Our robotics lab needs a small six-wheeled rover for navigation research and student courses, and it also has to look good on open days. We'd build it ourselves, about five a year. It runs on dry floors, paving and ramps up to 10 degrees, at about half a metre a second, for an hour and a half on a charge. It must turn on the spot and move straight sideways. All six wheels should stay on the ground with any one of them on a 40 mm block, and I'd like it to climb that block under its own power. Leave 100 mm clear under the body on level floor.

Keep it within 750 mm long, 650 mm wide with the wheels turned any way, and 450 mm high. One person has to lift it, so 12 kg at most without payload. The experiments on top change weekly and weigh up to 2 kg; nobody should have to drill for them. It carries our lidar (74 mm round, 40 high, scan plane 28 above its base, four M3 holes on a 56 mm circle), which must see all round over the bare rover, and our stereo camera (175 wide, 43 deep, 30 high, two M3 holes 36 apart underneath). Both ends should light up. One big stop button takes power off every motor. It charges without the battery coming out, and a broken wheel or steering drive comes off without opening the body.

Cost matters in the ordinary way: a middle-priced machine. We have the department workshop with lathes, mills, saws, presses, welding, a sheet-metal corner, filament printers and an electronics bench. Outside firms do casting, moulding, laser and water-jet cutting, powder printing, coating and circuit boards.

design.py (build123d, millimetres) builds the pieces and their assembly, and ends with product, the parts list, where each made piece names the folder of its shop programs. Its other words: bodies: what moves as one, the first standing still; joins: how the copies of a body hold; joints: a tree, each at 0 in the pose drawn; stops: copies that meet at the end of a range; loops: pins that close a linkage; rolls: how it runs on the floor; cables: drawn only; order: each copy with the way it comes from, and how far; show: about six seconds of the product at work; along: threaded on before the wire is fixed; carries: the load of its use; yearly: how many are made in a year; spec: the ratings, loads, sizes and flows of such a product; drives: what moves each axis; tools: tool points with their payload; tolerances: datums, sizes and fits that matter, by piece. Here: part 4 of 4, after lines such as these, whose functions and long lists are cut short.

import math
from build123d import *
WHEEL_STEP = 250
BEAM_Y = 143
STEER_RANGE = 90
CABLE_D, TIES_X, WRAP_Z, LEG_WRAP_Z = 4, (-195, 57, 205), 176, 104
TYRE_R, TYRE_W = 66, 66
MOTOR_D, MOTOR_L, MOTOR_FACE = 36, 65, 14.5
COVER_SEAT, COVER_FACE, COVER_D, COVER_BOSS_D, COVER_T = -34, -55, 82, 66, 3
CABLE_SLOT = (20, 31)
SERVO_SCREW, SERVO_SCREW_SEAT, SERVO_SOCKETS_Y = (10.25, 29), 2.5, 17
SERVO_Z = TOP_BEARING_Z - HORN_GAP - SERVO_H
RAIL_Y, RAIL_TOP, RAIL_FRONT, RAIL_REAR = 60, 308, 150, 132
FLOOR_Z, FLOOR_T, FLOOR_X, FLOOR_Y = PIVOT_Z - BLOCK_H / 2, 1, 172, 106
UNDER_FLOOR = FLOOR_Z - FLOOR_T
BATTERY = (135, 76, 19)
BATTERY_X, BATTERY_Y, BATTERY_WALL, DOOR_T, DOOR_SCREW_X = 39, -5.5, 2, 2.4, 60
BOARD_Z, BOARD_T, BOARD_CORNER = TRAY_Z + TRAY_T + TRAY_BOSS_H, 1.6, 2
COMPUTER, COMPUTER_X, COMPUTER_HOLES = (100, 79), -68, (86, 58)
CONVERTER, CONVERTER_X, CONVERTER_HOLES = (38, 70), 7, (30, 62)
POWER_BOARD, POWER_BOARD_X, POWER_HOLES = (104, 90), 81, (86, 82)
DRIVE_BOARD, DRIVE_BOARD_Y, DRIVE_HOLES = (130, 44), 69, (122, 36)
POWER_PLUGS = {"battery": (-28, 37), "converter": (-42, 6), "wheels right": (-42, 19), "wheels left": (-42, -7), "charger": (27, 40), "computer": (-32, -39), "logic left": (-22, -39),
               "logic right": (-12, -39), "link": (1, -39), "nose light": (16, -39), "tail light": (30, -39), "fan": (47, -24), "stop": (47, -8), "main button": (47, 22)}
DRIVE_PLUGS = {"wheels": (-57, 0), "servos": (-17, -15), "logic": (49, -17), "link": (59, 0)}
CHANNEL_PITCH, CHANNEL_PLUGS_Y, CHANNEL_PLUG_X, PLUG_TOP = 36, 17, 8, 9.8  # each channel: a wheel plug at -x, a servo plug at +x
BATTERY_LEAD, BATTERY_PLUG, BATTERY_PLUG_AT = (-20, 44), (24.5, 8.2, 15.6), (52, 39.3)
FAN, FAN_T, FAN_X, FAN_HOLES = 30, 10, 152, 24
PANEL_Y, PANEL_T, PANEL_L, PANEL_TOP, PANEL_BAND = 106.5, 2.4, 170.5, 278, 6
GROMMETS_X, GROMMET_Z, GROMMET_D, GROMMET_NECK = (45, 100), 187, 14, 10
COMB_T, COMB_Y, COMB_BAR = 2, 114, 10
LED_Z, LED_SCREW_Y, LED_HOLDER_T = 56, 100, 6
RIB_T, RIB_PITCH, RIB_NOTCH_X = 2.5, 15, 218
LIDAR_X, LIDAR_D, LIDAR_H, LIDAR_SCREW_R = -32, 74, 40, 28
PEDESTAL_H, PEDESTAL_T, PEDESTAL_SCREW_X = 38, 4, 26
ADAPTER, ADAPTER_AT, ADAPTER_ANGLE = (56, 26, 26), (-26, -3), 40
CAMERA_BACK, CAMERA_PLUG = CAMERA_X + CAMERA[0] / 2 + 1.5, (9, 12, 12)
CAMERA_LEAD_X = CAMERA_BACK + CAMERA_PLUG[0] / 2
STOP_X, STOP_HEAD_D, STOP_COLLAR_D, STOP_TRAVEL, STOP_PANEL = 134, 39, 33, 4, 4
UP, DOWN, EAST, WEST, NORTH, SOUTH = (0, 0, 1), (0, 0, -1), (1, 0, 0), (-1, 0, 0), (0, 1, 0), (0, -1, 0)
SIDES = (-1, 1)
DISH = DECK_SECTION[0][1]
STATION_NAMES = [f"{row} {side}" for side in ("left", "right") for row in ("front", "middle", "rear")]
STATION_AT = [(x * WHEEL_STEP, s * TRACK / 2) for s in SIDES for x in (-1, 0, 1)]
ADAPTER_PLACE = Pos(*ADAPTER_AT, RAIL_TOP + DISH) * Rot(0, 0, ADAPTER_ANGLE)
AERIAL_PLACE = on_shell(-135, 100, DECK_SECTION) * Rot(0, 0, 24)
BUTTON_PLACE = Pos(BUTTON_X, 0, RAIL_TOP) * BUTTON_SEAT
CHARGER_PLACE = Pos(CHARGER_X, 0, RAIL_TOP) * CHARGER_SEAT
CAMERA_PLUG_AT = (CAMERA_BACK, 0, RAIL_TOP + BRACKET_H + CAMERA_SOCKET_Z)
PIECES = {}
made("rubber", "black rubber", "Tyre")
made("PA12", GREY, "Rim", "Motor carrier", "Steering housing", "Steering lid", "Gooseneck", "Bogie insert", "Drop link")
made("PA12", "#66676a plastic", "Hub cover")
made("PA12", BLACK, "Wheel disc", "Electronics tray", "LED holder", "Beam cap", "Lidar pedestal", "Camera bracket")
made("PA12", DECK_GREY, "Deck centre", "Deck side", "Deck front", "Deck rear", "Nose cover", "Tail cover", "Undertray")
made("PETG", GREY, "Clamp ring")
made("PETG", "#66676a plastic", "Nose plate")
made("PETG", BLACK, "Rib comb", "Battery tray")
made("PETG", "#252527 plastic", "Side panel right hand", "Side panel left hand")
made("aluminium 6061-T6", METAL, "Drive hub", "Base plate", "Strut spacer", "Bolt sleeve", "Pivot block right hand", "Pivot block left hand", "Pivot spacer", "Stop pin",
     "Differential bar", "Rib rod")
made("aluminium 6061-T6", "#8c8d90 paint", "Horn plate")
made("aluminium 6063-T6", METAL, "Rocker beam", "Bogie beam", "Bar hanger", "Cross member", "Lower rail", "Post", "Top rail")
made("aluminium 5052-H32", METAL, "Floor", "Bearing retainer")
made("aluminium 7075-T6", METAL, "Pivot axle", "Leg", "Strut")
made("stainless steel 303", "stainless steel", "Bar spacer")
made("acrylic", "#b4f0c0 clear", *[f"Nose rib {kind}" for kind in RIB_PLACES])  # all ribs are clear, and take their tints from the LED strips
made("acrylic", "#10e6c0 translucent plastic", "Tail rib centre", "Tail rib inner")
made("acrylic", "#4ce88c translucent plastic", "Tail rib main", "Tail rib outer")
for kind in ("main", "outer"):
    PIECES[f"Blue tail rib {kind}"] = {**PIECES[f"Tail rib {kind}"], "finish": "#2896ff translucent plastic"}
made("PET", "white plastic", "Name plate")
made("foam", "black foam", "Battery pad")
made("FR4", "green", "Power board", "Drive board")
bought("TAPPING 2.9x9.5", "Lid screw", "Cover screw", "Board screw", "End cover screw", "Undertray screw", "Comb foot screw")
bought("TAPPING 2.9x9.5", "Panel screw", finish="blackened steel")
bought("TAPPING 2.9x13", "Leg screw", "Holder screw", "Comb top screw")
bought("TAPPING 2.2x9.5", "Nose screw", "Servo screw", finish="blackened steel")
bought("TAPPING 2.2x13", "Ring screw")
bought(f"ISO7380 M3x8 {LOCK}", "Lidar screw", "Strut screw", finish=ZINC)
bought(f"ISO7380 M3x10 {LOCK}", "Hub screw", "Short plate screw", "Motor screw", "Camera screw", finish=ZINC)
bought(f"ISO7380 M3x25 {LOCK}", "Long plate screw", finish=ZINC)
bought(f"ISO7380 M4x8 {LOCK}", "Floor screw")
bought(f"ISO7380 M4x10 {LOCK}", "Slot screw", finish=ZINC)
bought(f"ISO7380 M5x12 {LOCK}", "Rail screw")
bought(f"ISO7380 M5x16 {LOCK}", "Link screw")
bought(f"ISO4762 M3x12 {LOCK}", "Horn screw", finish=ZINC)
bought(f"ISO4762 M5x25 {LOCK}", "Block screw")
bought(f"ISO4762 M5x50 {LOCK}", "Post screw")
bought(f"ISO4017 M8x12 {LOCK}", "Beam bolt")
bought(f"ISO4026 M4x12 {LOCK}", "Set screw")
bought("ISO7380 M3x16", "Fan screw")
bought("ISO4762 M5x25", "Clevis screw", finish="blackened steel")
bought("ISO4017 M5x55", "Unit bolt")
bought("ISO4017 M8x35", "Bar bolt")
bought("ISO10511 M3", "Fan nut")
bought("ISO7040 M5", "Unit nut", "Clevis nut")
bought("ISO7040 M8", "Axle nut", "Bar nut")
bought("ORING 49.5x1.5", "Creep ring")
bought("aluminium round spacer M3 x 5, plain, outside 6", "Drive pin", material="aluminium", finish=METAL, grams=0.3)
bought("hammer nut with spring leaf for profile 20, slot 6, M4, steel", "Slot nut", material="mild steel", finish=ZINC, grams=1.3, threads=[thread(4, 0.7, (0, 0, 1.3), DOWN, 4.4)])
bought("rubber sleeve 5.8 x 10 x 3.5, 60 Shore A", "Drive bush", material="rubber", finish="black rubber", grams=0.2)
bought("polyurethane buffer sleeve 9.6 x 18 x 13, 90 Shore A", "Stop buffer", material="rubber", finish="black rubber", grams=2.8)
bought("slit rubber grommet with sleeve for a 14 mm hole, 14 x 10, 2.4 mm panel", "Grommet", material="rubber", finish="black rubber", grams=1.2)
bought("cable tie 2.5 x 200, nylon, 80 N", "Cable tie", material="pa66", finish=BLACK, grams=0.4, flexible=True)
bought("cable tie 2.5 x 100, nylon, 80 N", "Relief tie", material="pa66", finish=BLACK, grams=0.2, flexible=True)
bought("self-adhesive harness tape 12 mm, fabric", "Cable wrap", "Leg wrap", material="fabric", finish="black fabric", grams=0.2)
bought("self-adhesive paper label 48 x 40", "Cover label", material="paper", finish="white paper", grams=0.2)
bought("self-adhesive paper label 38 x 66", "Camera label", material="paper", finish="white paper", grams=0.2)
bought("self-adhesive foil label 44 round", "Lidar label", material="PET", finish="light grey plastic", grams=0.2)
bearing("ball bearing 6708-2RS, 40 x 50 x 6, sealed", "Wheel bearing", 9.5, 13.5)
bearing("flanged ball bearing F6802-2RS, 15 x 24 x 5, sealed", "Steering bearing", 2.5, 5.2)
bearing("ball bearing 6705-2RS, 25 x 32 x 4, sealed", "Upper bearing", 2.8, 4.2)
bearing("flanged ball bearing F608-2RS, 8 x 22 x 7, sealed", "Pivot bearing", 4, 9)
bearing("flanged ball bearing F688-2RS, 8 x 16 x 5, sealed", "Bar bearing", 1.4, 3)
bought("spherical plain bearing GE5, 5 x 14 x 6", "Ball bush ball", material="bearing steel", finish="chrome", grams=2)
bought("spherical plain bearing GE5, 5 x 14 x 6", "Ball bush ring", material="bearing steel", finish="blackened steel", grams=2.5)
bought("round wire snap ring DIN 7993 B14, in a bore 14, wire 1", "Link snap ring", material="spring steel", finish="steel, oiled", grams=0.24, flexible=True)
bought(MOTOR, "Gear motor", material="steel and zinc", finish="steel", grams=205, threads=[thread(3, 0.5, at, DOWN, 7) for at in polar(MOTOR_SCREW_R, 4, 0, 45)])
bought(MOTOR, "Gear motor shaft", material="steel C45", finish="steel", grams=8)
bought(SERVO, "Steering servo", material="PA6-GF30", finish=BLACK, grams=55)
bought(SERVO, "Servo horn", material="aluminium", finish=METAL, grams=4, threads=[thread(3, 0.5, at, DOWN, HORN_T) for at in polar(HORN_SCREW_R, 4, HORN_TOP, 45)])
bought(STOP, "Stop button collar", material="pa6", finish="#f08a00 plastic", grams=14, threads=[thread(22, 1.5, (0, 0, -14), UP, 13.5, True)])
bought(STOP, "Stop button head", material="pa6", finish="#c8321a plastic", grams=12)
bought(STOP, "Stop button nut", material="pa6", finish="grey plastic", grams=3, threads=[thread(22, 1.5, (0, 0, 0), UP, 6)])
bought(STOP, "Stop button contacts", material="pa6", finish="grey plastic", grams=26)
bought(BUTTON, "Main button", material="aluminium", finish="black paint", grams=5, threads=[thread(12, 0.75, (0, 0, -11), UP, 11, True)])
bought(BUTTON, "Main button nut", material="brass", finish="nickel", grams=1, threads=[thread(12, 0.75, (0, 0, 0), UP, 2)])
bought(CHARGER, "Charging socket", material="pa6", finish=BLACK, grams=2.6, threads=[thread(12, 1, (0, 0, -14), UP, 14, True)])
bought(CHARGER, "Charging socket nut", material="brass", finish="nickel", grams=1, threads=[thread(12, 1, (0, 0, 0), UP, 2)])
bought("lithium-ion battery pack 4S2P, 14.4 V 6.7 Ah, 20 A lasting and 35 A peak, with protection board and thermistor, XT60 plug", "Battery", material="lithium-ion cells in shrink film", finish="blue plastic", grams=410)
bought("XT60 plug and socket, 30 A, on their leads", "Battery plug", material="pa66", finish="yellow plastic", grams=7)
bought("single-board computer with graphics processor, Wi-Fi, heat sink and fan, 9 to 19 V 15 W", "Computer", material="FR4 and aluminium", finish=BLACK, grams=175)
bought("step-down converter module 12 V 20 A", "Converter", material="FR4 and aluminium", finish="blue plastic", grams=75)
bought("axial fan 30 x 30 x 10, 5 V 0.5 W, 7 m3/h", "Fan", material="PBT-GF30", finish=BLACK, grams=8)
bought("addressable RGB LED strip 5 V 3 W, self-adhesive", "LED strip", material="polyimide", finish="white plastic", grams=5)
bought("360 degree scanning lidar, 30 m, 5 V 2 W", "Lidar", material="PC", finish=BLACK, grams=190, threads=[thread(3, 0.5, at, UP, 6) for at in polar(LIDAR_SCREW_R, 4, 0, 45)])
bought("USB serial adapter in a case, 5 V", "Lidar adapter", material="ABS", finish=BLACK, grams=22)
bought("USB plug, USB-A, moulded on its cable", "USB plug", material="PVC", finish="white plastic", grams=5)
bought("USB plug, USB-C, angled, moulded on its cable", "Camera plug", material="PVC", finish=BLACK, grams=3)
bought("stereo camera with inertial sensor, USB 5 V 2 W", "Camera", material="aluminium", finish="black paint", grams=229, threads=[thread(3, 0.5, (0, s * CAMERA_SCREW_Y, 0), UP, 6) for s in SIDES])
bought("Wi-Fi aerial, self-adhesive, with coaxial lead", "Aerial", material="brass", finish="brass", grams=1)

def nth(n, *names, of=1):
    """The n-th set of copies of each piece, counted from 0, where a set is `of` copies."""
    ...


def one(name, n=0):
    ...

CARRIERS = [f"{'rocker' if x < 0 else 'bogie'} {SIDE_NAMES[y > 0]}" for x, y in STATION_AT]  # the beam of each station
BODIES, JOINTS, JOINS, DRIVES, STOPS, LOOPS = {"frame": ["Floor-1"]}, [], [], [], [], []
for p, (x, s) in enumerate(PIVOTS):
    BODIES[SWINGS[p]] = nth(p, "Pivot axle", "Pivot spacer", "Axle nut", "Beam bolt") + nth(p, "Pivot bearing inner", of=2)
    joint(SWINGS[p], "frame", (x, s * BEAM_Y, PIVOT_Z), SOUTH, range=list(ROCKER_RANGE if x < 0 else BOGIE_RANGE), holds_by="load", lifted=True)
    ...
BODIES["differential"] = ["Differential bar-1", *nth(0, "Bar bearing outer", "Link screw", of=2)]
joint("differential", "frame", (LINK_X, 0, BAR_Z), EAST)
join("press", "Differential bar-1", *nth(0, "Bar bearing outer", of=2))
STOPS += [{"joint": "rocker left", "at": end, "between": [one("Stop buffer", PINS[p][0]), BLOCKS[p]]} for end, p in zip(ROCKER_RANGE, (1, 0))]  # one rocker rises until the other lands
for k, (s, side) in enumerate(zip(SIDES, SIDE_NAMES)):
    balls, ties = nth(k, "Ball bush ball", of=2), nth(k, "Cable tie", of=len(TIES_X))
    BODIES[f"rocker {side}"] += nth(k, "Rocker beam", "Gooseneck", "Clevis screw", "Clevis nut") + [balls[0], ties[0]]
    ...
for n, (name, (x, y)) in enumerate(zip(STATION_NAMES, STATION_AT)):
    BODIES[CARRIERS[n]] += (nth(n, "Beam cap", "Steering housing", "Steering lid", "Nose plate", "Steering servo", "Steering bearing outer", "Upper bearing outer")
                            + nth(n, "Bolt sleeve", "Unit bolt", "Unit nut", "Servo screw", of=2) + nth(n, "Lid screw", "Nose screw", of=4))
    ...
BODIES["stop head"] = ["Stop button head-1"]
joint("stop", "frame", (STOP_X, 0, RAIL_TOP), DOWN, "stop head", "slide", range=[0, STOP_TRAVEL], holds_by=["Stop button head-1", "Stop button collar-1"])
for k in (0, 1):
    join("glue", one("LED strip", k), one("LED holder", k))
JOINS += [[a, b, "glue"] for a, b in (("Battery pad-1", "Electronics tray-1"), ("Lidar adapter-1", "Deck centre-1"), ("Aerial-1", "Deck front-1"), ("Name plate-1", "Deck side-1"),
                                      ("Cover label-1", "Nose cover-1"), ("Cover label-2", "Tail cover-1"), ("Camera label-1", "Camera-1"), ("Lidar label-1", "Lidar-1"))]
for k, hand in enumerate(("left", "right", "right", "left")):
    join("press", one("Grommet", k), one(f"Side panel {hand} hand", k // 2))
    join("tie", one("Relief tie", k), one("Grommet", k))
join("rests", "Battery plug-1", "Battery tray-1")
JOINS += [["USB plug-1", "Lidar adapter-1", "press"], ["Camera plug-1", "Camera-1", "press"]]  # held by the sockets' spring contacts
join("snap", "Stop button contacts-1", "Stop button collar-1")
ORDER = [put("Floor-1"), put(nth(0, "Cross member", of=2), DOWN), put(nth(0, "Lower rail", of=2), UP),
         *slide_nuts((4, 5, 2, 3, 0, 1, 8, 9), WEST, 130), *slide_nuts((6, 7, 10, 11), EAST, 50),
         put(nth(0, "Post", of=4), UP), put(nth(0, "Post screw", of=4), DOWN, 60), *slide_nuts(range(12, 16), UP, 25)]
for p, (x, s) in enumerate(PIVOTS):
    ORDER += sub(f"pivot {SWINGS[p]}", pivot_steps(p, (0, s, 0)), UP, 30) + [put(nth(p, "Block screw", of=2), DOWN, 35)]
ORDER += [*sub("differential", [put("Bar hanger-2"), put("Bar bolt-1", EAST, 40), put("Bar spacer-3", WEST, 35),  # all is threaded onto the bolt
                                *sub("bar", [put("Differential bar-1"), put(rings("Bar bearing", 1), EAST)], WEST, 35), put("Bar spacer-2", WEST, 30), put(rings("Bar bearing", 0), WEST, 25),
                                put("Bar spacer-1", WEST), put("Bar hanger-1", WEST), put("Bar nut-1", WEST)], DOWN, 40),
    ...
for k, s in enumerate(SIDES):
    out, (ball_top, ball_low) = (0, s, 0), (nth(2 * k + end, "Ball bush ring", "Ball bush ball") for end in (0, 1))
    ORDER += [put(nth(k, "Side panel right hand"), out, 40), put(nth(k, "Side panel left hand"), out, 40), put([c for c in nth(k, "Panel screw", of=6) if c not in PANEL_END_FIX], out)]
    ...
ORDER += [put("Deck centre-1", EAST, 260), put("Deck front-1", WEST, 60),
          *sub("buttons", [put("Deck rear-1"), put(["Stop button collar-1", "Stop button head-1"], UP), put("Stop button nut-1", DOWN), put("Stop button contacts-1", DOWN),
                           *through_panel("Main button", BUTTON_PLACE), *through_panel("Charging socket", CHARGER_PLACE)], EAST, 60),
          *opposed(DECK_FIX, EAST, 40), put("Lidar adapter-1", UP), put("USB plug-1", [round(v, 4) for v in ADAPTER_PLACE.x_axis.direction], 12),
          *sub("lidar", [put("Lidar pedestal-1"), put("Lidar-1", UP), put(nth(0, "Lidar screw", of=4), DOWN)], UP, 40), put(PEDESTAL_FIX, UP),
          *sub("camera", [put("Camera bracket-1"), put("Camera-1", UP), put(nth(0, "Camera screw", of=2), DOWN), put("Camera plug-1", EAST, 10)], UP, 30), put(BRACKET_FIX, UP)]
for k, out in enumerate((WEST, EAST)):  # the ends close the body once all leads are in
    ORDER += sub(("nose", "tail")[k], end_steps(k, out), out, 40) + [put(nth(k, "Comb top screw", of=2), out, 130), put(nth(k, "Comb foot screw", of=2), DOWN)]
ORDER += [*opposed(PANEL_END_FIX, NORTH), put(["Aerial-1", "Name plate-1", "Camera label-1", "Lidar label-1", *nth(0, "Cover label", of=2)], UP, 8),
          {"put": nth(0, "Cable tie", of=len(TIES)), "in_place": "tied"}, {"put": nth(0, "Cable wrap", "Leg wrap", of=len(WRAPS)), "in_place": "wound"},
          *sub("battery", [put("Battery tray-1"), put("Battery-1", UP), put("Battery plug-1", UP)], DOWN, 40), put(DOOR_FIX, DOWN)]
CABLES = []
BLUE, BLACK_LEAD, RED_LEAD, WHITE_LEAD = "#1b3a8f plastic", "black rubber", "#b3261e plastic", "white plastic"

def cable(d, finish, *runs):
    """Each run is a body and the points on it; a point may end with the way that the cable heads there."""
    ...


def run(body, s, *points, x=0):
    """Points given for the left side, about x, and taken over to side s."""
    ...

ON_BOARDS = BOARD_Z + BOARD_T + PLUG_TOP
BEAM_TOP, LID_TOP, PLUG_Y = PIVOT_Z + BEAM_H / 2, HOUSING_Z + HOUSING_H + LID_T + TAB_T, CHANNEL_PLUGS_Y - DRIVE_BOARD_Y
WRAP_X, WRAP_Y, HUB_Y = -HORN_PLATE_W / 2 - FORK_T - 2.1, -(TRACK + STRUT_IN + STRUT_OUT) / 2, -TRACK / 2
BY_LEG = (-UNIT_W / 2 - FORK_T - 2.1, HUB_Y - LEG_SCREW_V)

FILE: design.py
def harness(n, servo):
    """From the drive board, out through a grommet and along the beam to station n; the servo's lead lies inboard of the wheel's.
    Each lead has a keyed plug at both ends, so a motor or servo is changed without opening the body; the wheel's is made up through its hub cover."""
    x, y = STATION_AT[n]
    s, row, beam = (1 if y > 0 else -1), x // WHEEL_STEP, CARRIERS[n]
    plug = row * CHANNEL_PITCH + (-s if servo else s) * CHANNEL_PLUG_X
    lane = -BEAM_Y + (0.5 if servo else -0.5) * CABLE_D
    gx = -GROMMETS_X[0] + CABLE_D * (servo - 0.5) if row < 0 else GROMMETS_X[1] + CABLE_D * (row - 0.5)
    gz = GROMMET_Z + (row >= 0) * CABLE_D * (servo - 0.5)
    arch = ON_BOARDS + 22 + 5 * servo + 9 * (row == 0)
    inside = [(plug, PLUG_Y, ON_BOARDS, UP), ((plug + gx) / 2, -72, arch), (gx, -92, gz + 15, DOWN), (gx, -PANEL_Y - 0.5, gz, SOUTH), (gx, -PANEL_Y - PANEL_T - 1.5, gz, SOUTH)]
    t = CABLE_D * servo
    loop = {-1: [(gx - 3, -124 + t, gz + 15), (-62, -127 + t, 227), (-89, -129 + t, 253), (-120, -130 + t, 265), (-136, -132 + t, 248), (-143, -136 + t, 221)],
            0: [(gx + 4, -124 + t, gz + 9), (gx - 3, -134 + t, 214), (80, -141 + t, 210)],
            1: [(gx + 6, -121 + t, gz + 9), (119, -129 + t, 206), (133, -133 + t, 220), (149, -137 + t, 224)]}[row]
    along = {-1: [(-168, lane, BEAM_TOP + 6), (TIES_X[0], lane, BEAM_TOP + 2, WEST)], 0: [(TIES_X[1], lane, BEAM_TOP + 2, WEST)], 1: [(177, lane, 211), (TIES_X[2], lane, BEAM_TOP + 2, EAST)]}[row]
    near = -1 if row > 0 else 1
    runs = [run("frame", s, *inside, *loop), run(beam, s, *along)]
    if servo:
        u, v = near * CABLE_SLOT[0], HUB_Y + CABLE_SLOT[1]
        down = [(near * 31, -146, 208), (near * 23, v + 11, 213), (u, v, LID_TOP - 1, DOWN), (u, v, LID_TOP - 19, DOWN),
                (near * 7, HUB_Y + SERVO_SOCKETS_Y, SERVO_Z + 4, (-near, 0, 0))]
        return cable(CABLE_D, BLUE, *runs, run(beam, s, *down, x=x))
    over = [(-32, -147, 202), (-14, -160, 224)] if row > 0 else [(27, -152, 209), (6, -168, 220), (-13, -192, 228), (-26 if row else -21, -217, 222)]
    slack = [(-19, -230, 209)] if row > 0 else []  # a rear lead arches over the horn plate, and follows the fork to its stops
    fork = [(WRAP_X, WRAP_Y, WRAP_Z + 16, DOWN), (WRAP_X, WRAP_Y, WRAP_Z - 8, DOWN), (-25, WRAP_Y - 4, 150), (-37, HUB_Y - 22, 144), (-34, HUB_Y + 18, 146),
            (-31, HUB_Y + 42, 135), (*BY_LEG, LEG_WRAP_Z + 13, DOWN), (*BY_LEG, LEG_WRAP_Z - 2, DOWN), (-30, HUB_Y + 58, 84), (-15, HUB_Y + 68, 71),
            (0, HUB_Y - COVER_FACE, TYRE_R, SOUTH), (0, HUB_Y + MOTOR_L - MOTOR_FACE - 6, TYRE_R, SOUTH)]
    return cable(CABLE_D, BLUE, *runs, run(beam, s, *over, x=x), run(f"fork {STATION_NAMES[n]}", s, *slack, *fork, x=x))


def power_plug(name, top=PLUG_TOP, way=UP):
    return (POWER_BOARD_X + POWER_PLUGS[name][0], POWER_PLUGS[name][1], BOARD_Z + BOARD_T + top, way)


def drive_plug(name, s, top=PLUG_TOP):
    return (-s * DRIVE_PLUGS[name][0], s * (DRIVE_BOARD_Y - DRIVE_PLUGS[name][1]), BOARD_Z + BOARD_T + top, DOWN)


def inboard(d, finish, *points):
    cable(d, finish, ("frame", *points))


def pair(d, apart, *points):
    """A red and a black lead side by side."""
    for finish, k in ((RED_LEAD, 0.5), (BLACK_LEAD, -0.5)):
        inboard(d, finish, *[(*(v + k * a for v, a in zip(p, apart)), *p[3:]) for p in points])


for n in range(len(STATION_AT)):
    harness(n, False)
    harness(n, True)

# Inside the body
TERMINAL_Z, HEADER_Z, USB_Z = BOARD_Z + 14, BOARD_Z + 10, BOARD_Z + 9
PLUG_ENDS = [(BATTERY_PLUG_AT[0] + s * BATTERY_PLUG[0] / 2, BATTERY_PLUG_AT[1], UNDER_FLOOR + BATTERY_PLUG[2] / 2, WEST) for s in SIDES]
pair(3.5, (0, 0, 3.7), (102, BATTERY_Y + BATTERY[1] / 2, 173, (-0.6, 0.8, 0)), (88, BATTERY_PLUG_AT[1], 172, WEST), PLUG_ENDS[1])
# The arch over the tray is the slack that lets the battery's door come down 60 mm
pair(3.5, (3.7, 0, 3.7), PLUG_ENDS[0], (-4, 41, 168, WEST), (*BATTERY_LEAD, BOARD_Z - 4, UP), (*BATTERY_LEAD, 215, UP), (12, 34, 268, EAST), power_plug("battery", 20, DOWN))
pair(3, (3.6, 0, 0), power_plug("converter", 20), (24, -12, 232), (CONVERTER_X, -30, TERMINAL_Z, DOWN))
pair(2.5, (3, 0, 0), power_plug("wheels left", 14), (-12, -40, 250), drive_plug("wheels", -1, 14))
pair(2.5, (3, 0, 0), power_plug("wheels right", 14), (46, 48, 228), drive_plug("wheels", 1, 14))
pair(2.5, (3, 0, 0), (CONVERTER_X - 4, 30, TERMINAL_Z, UP), (-10, -25, 258), drive_plug("servos", -1, 14))
pair(2.5, (3, 0, 0), (CONVERTER_X + 4, 30, TERMINAL_Z, UP), (15, 58, 232), drive_plug("servos", 1, 14))
pair(1.5, (1.8, 0, 0), power_plug("logic left"), (54, -62, 222), drive_plug("logic", -1))
pair(1.5, (1.8, 0, 0), power_plug("logic right"), (0, 20, 244), drive_plug("logic", 1))
pair(2, (0, 2.4, 0), power_plug("computer"), (14, -20, 240), (COMPUTER_X + 44.5, 0, BOARD_Z + 11, DOWN))
pair(2, tuple(4 * CHARGER_PLACE.y_axis.direction), power_plug("charger"), (130, 40, 232), (150, 68, 250), (*(CHARGER_PLACE * Pos(0, 0, -18.5)).position, tuple(CHARGER_PLACE.z_axis.direction)))
inboard(2.5, BLACK_LEAD, power_plug("link"), (10, 5, 242), (COMPUTER_X + 22, 32.5, HEADER_Z, DOWN))
inboard(2.5, BLACK_LEAD, (COMPUTER_X + 14, 32.5, HEADER_Z, UP), (0, -20, 254), drive_plug("link", -1))
inboard(2.5, BLACK_LEAD, (COMPUTER_X, 32.5, HEADER_Z, UP), (-63, 51, 218), drive_plug("link", 1))
for s in SIDES:  # both ends of both contacts
    x, y, z, _ = power_plug("stop")
    for t in SIDES:
        inboard(1.5, RED_LEAD, (x, y + 2.5 * s + 1.25 * t, z, UP), (x + 3 + 7 * t, y / 2 + 4 * s + t, 226), (STOP_X + 13 * t, 5 * s, RAIL_TOP + DISH - 47, UP))
pair(1.5, (5, 0, 0), power_plug("main button"), (135, 29, 235), (146, 44, 262), (*(BUTTON_PLACE * Pos(0, 0, -20)).position, tuple(BUTTON_PLACE.z_axis.direction)))
pair(1.5, (0, 1.8, 0), power_plug("fan"), (135, -20, 210), (142, -15, 198), (FAN_X - 8, -12.5, FLOOR_Z + FAN_T, DOWN))
LED_BACK = FLOOR_X - COMB_BAR - 2.4
inboard(2.5, BLACK_LEAD, power_plug("tail light"), (124, -28, 220), (LED_BACK - 12, -RIB_PITCH / 2, FLOOR_Z + LED_Z, EAST), (LED_BACK, -RIB_PITCH / 2, FLOOR_Z + LED_Z, EAST))
inboard(2.5, BLACK_LEAD, power_plug("nose light"), (40, -28, 258), (-80, 0, 250), (12 - LED_BACK, RIB_PITCH / 2, FLOOR_Z + LED_Z, WEST), (-LED_BACK, RIB_PITCH / 2, FLOOR_Z + LED_Z, WEST))
inboard(4, BLACK_LEAD, (COMPUTER_X - 30, -COMPUTER[1] / 2, USB_Z, SOUTH), (COMPUTER_X - 30, -56, 214, UP), (-116, -24, 248), (CAMERA_LEAD_X, 0, 288, UP),
        (CAMERA_LEAD_X, 0, CAMERA_PLUG_AT[2] + 4 - CAMERA_PLUG[2], UP))
inboard(3, BLACK_LEAD, (LIDAR_X, 0, RAIL_TOP + PEDESTAL_H, DOWN), (LIDAR_X, 0, RAIL_TOP + DISH + ADAPTER[2], DOWN))

# On the deck
inboard(3.5, WHITE_LEAD, (*(ADAPTER_PLACE * Pos(ADAPTER[0] / 2 + 20, 0, 19)).position, tuple(ADAPTER_PLACE.x_axis.direction)), (23, 37, 304, DOWN), (10, 20, 272), (-60, -40, 262),
        (COMPUTER_X - 14, -57, 215, DOWN), (COMPUTER_X - 14, -COMPUTER[1] / 2, USB_Z, NORTH))
inboard(1.2, BLACK_LEAD, (*(AERIAL_PLACE * Pos(19, 0, 2)).position, tuple(AERIAL_PLACE.x_axis.direction)), (-100, -84, 308), (-82, -74, 309.5), (-76, -54, 309.5), (-66, -39, 305), (-36, -37, 304),
        (8, -10, 302), (14, 12, 302.5), (14, 20, 290, DOWN), (-40, 30, 250), (COMPUTER_X - 14, 32.5, HEADER_Z, DOWN))


def steering(angles):
    return {f"steer {name}": angle for name, angle in zip(STATION_NAMES, angles)}


def swinging(angle):
    return {"rocker left": angle, "bogie left": angle, "bogie right": -angle}


SPIN = [round(math.degrees(math.atan(-x / y)), 1) for x, y in STATION_AT]  # every axle points at the middle of the rover

product = {
    "name": "Six-wheeled rover",
    "yearly": 5,
    "pieces": PIECES,
    "bodies": BODIES,
    "joins": JOINS,
    "joints": JOINTS,
    "stops": STOPS,
    "loops": LOOPS,
    "drives": DRIVES,
    "tools": [{"on": "Top rail-1", "at": [60, -RAIL_Y, RAIL_TOP], "payload_kg": 2}],
    "tolerances": {"together": [["Bogie beam", "Bogie insert"], ["Rocker beam", "Gooseneck"]]},
    "rolls": {"along": list(WEST), "wheels": [[f"wheel {name}", one("Tyre", n)] for n, name in enumerate(STATION_NAMES)]},
    # Supply rails; currents are with all twelve drives at their peak and the pack sagged to 13 V
    #   Battery, 14.4 V, 30 A: XT60 in its lead, XT60 on the power board, 30 A fuse. The deck socket charges it at 16.8 V 2 A through a 3 A fuse and a diode.
    #   Main, 14.4 V, 2 A, by a MOSFET that the deck button turns on: the computer (3 A fuse; its USB sockets feed the camera and, through its adapter, the lidar),
    #     the controllers and encoders of both drive boards (0.5 A fuse), and the 5 V step-down for the relay's coil, the fan and both LED strips. A stop leaves it on.
    #   Drives, 14.4 V, 28 A: three MOSFETs that rise slowly once the 30 A relay behind them has closed. 6 A go to each drive board (XT30, 15 A), 16 A to the converter (XT60).
    #     Braking current flows back this way into the battery.
    #   Servos, 12 V, 16.2 A of the converter's 20 A: 8.1 A to each drive board (JST VH, 10 A).
    # Each wheel motor: one DRV8871 on its side's drive board, limited to 2 A and pulsed to 12 V at most; motor and Hall encoder share a blue 6-core cable.
    # Each steering servo: 2.7 A stalled, behind a 3 A fuse of its own, and the serial bus, on a blue 3-core cable from the same board; its encoder answers on the bus.
    # Stop button: one contact drops the relay and the MOSFETs, either of which cuts all twelve motors; the other tells the power board's controller.
    #   The dropped relay lays a resistor across the wheels' rail, which slows them on a slope; there is no holding brake.
    # Fan and LED strips: plugs on the power board. Each board has a serial link to the computer's header.
    "cables": CABLES,
    "order": ORDER,
    "show": [
        {"light": True, "seconds": 0.3},
        {"move": {"roll": 300}, "seconds": 1.2},
        {"move": steering(SPIN), "seconds": 0.6},
        {"move": steering([STEER_RANGE] * 6), "seconds": 0.8},
        {"move": steering([0] * 6), "seconds": 0.6},
        {"move": swinging(12), "seconds": 0.5},
        {"move": swinging(-12), "seconds": 0.7},
        {"move": swinging(0), "seconds": 0.4},
        {"move": {"roll": 0}, "seconds": 1.1},
    ],
    "spec": {"grams": 9500, "volts": 14.4, "watts": 60, "run_hours": 1.5},
    "carries": [{"on": nth(0, "Top rail", of=2), "newtons": 20}],
}
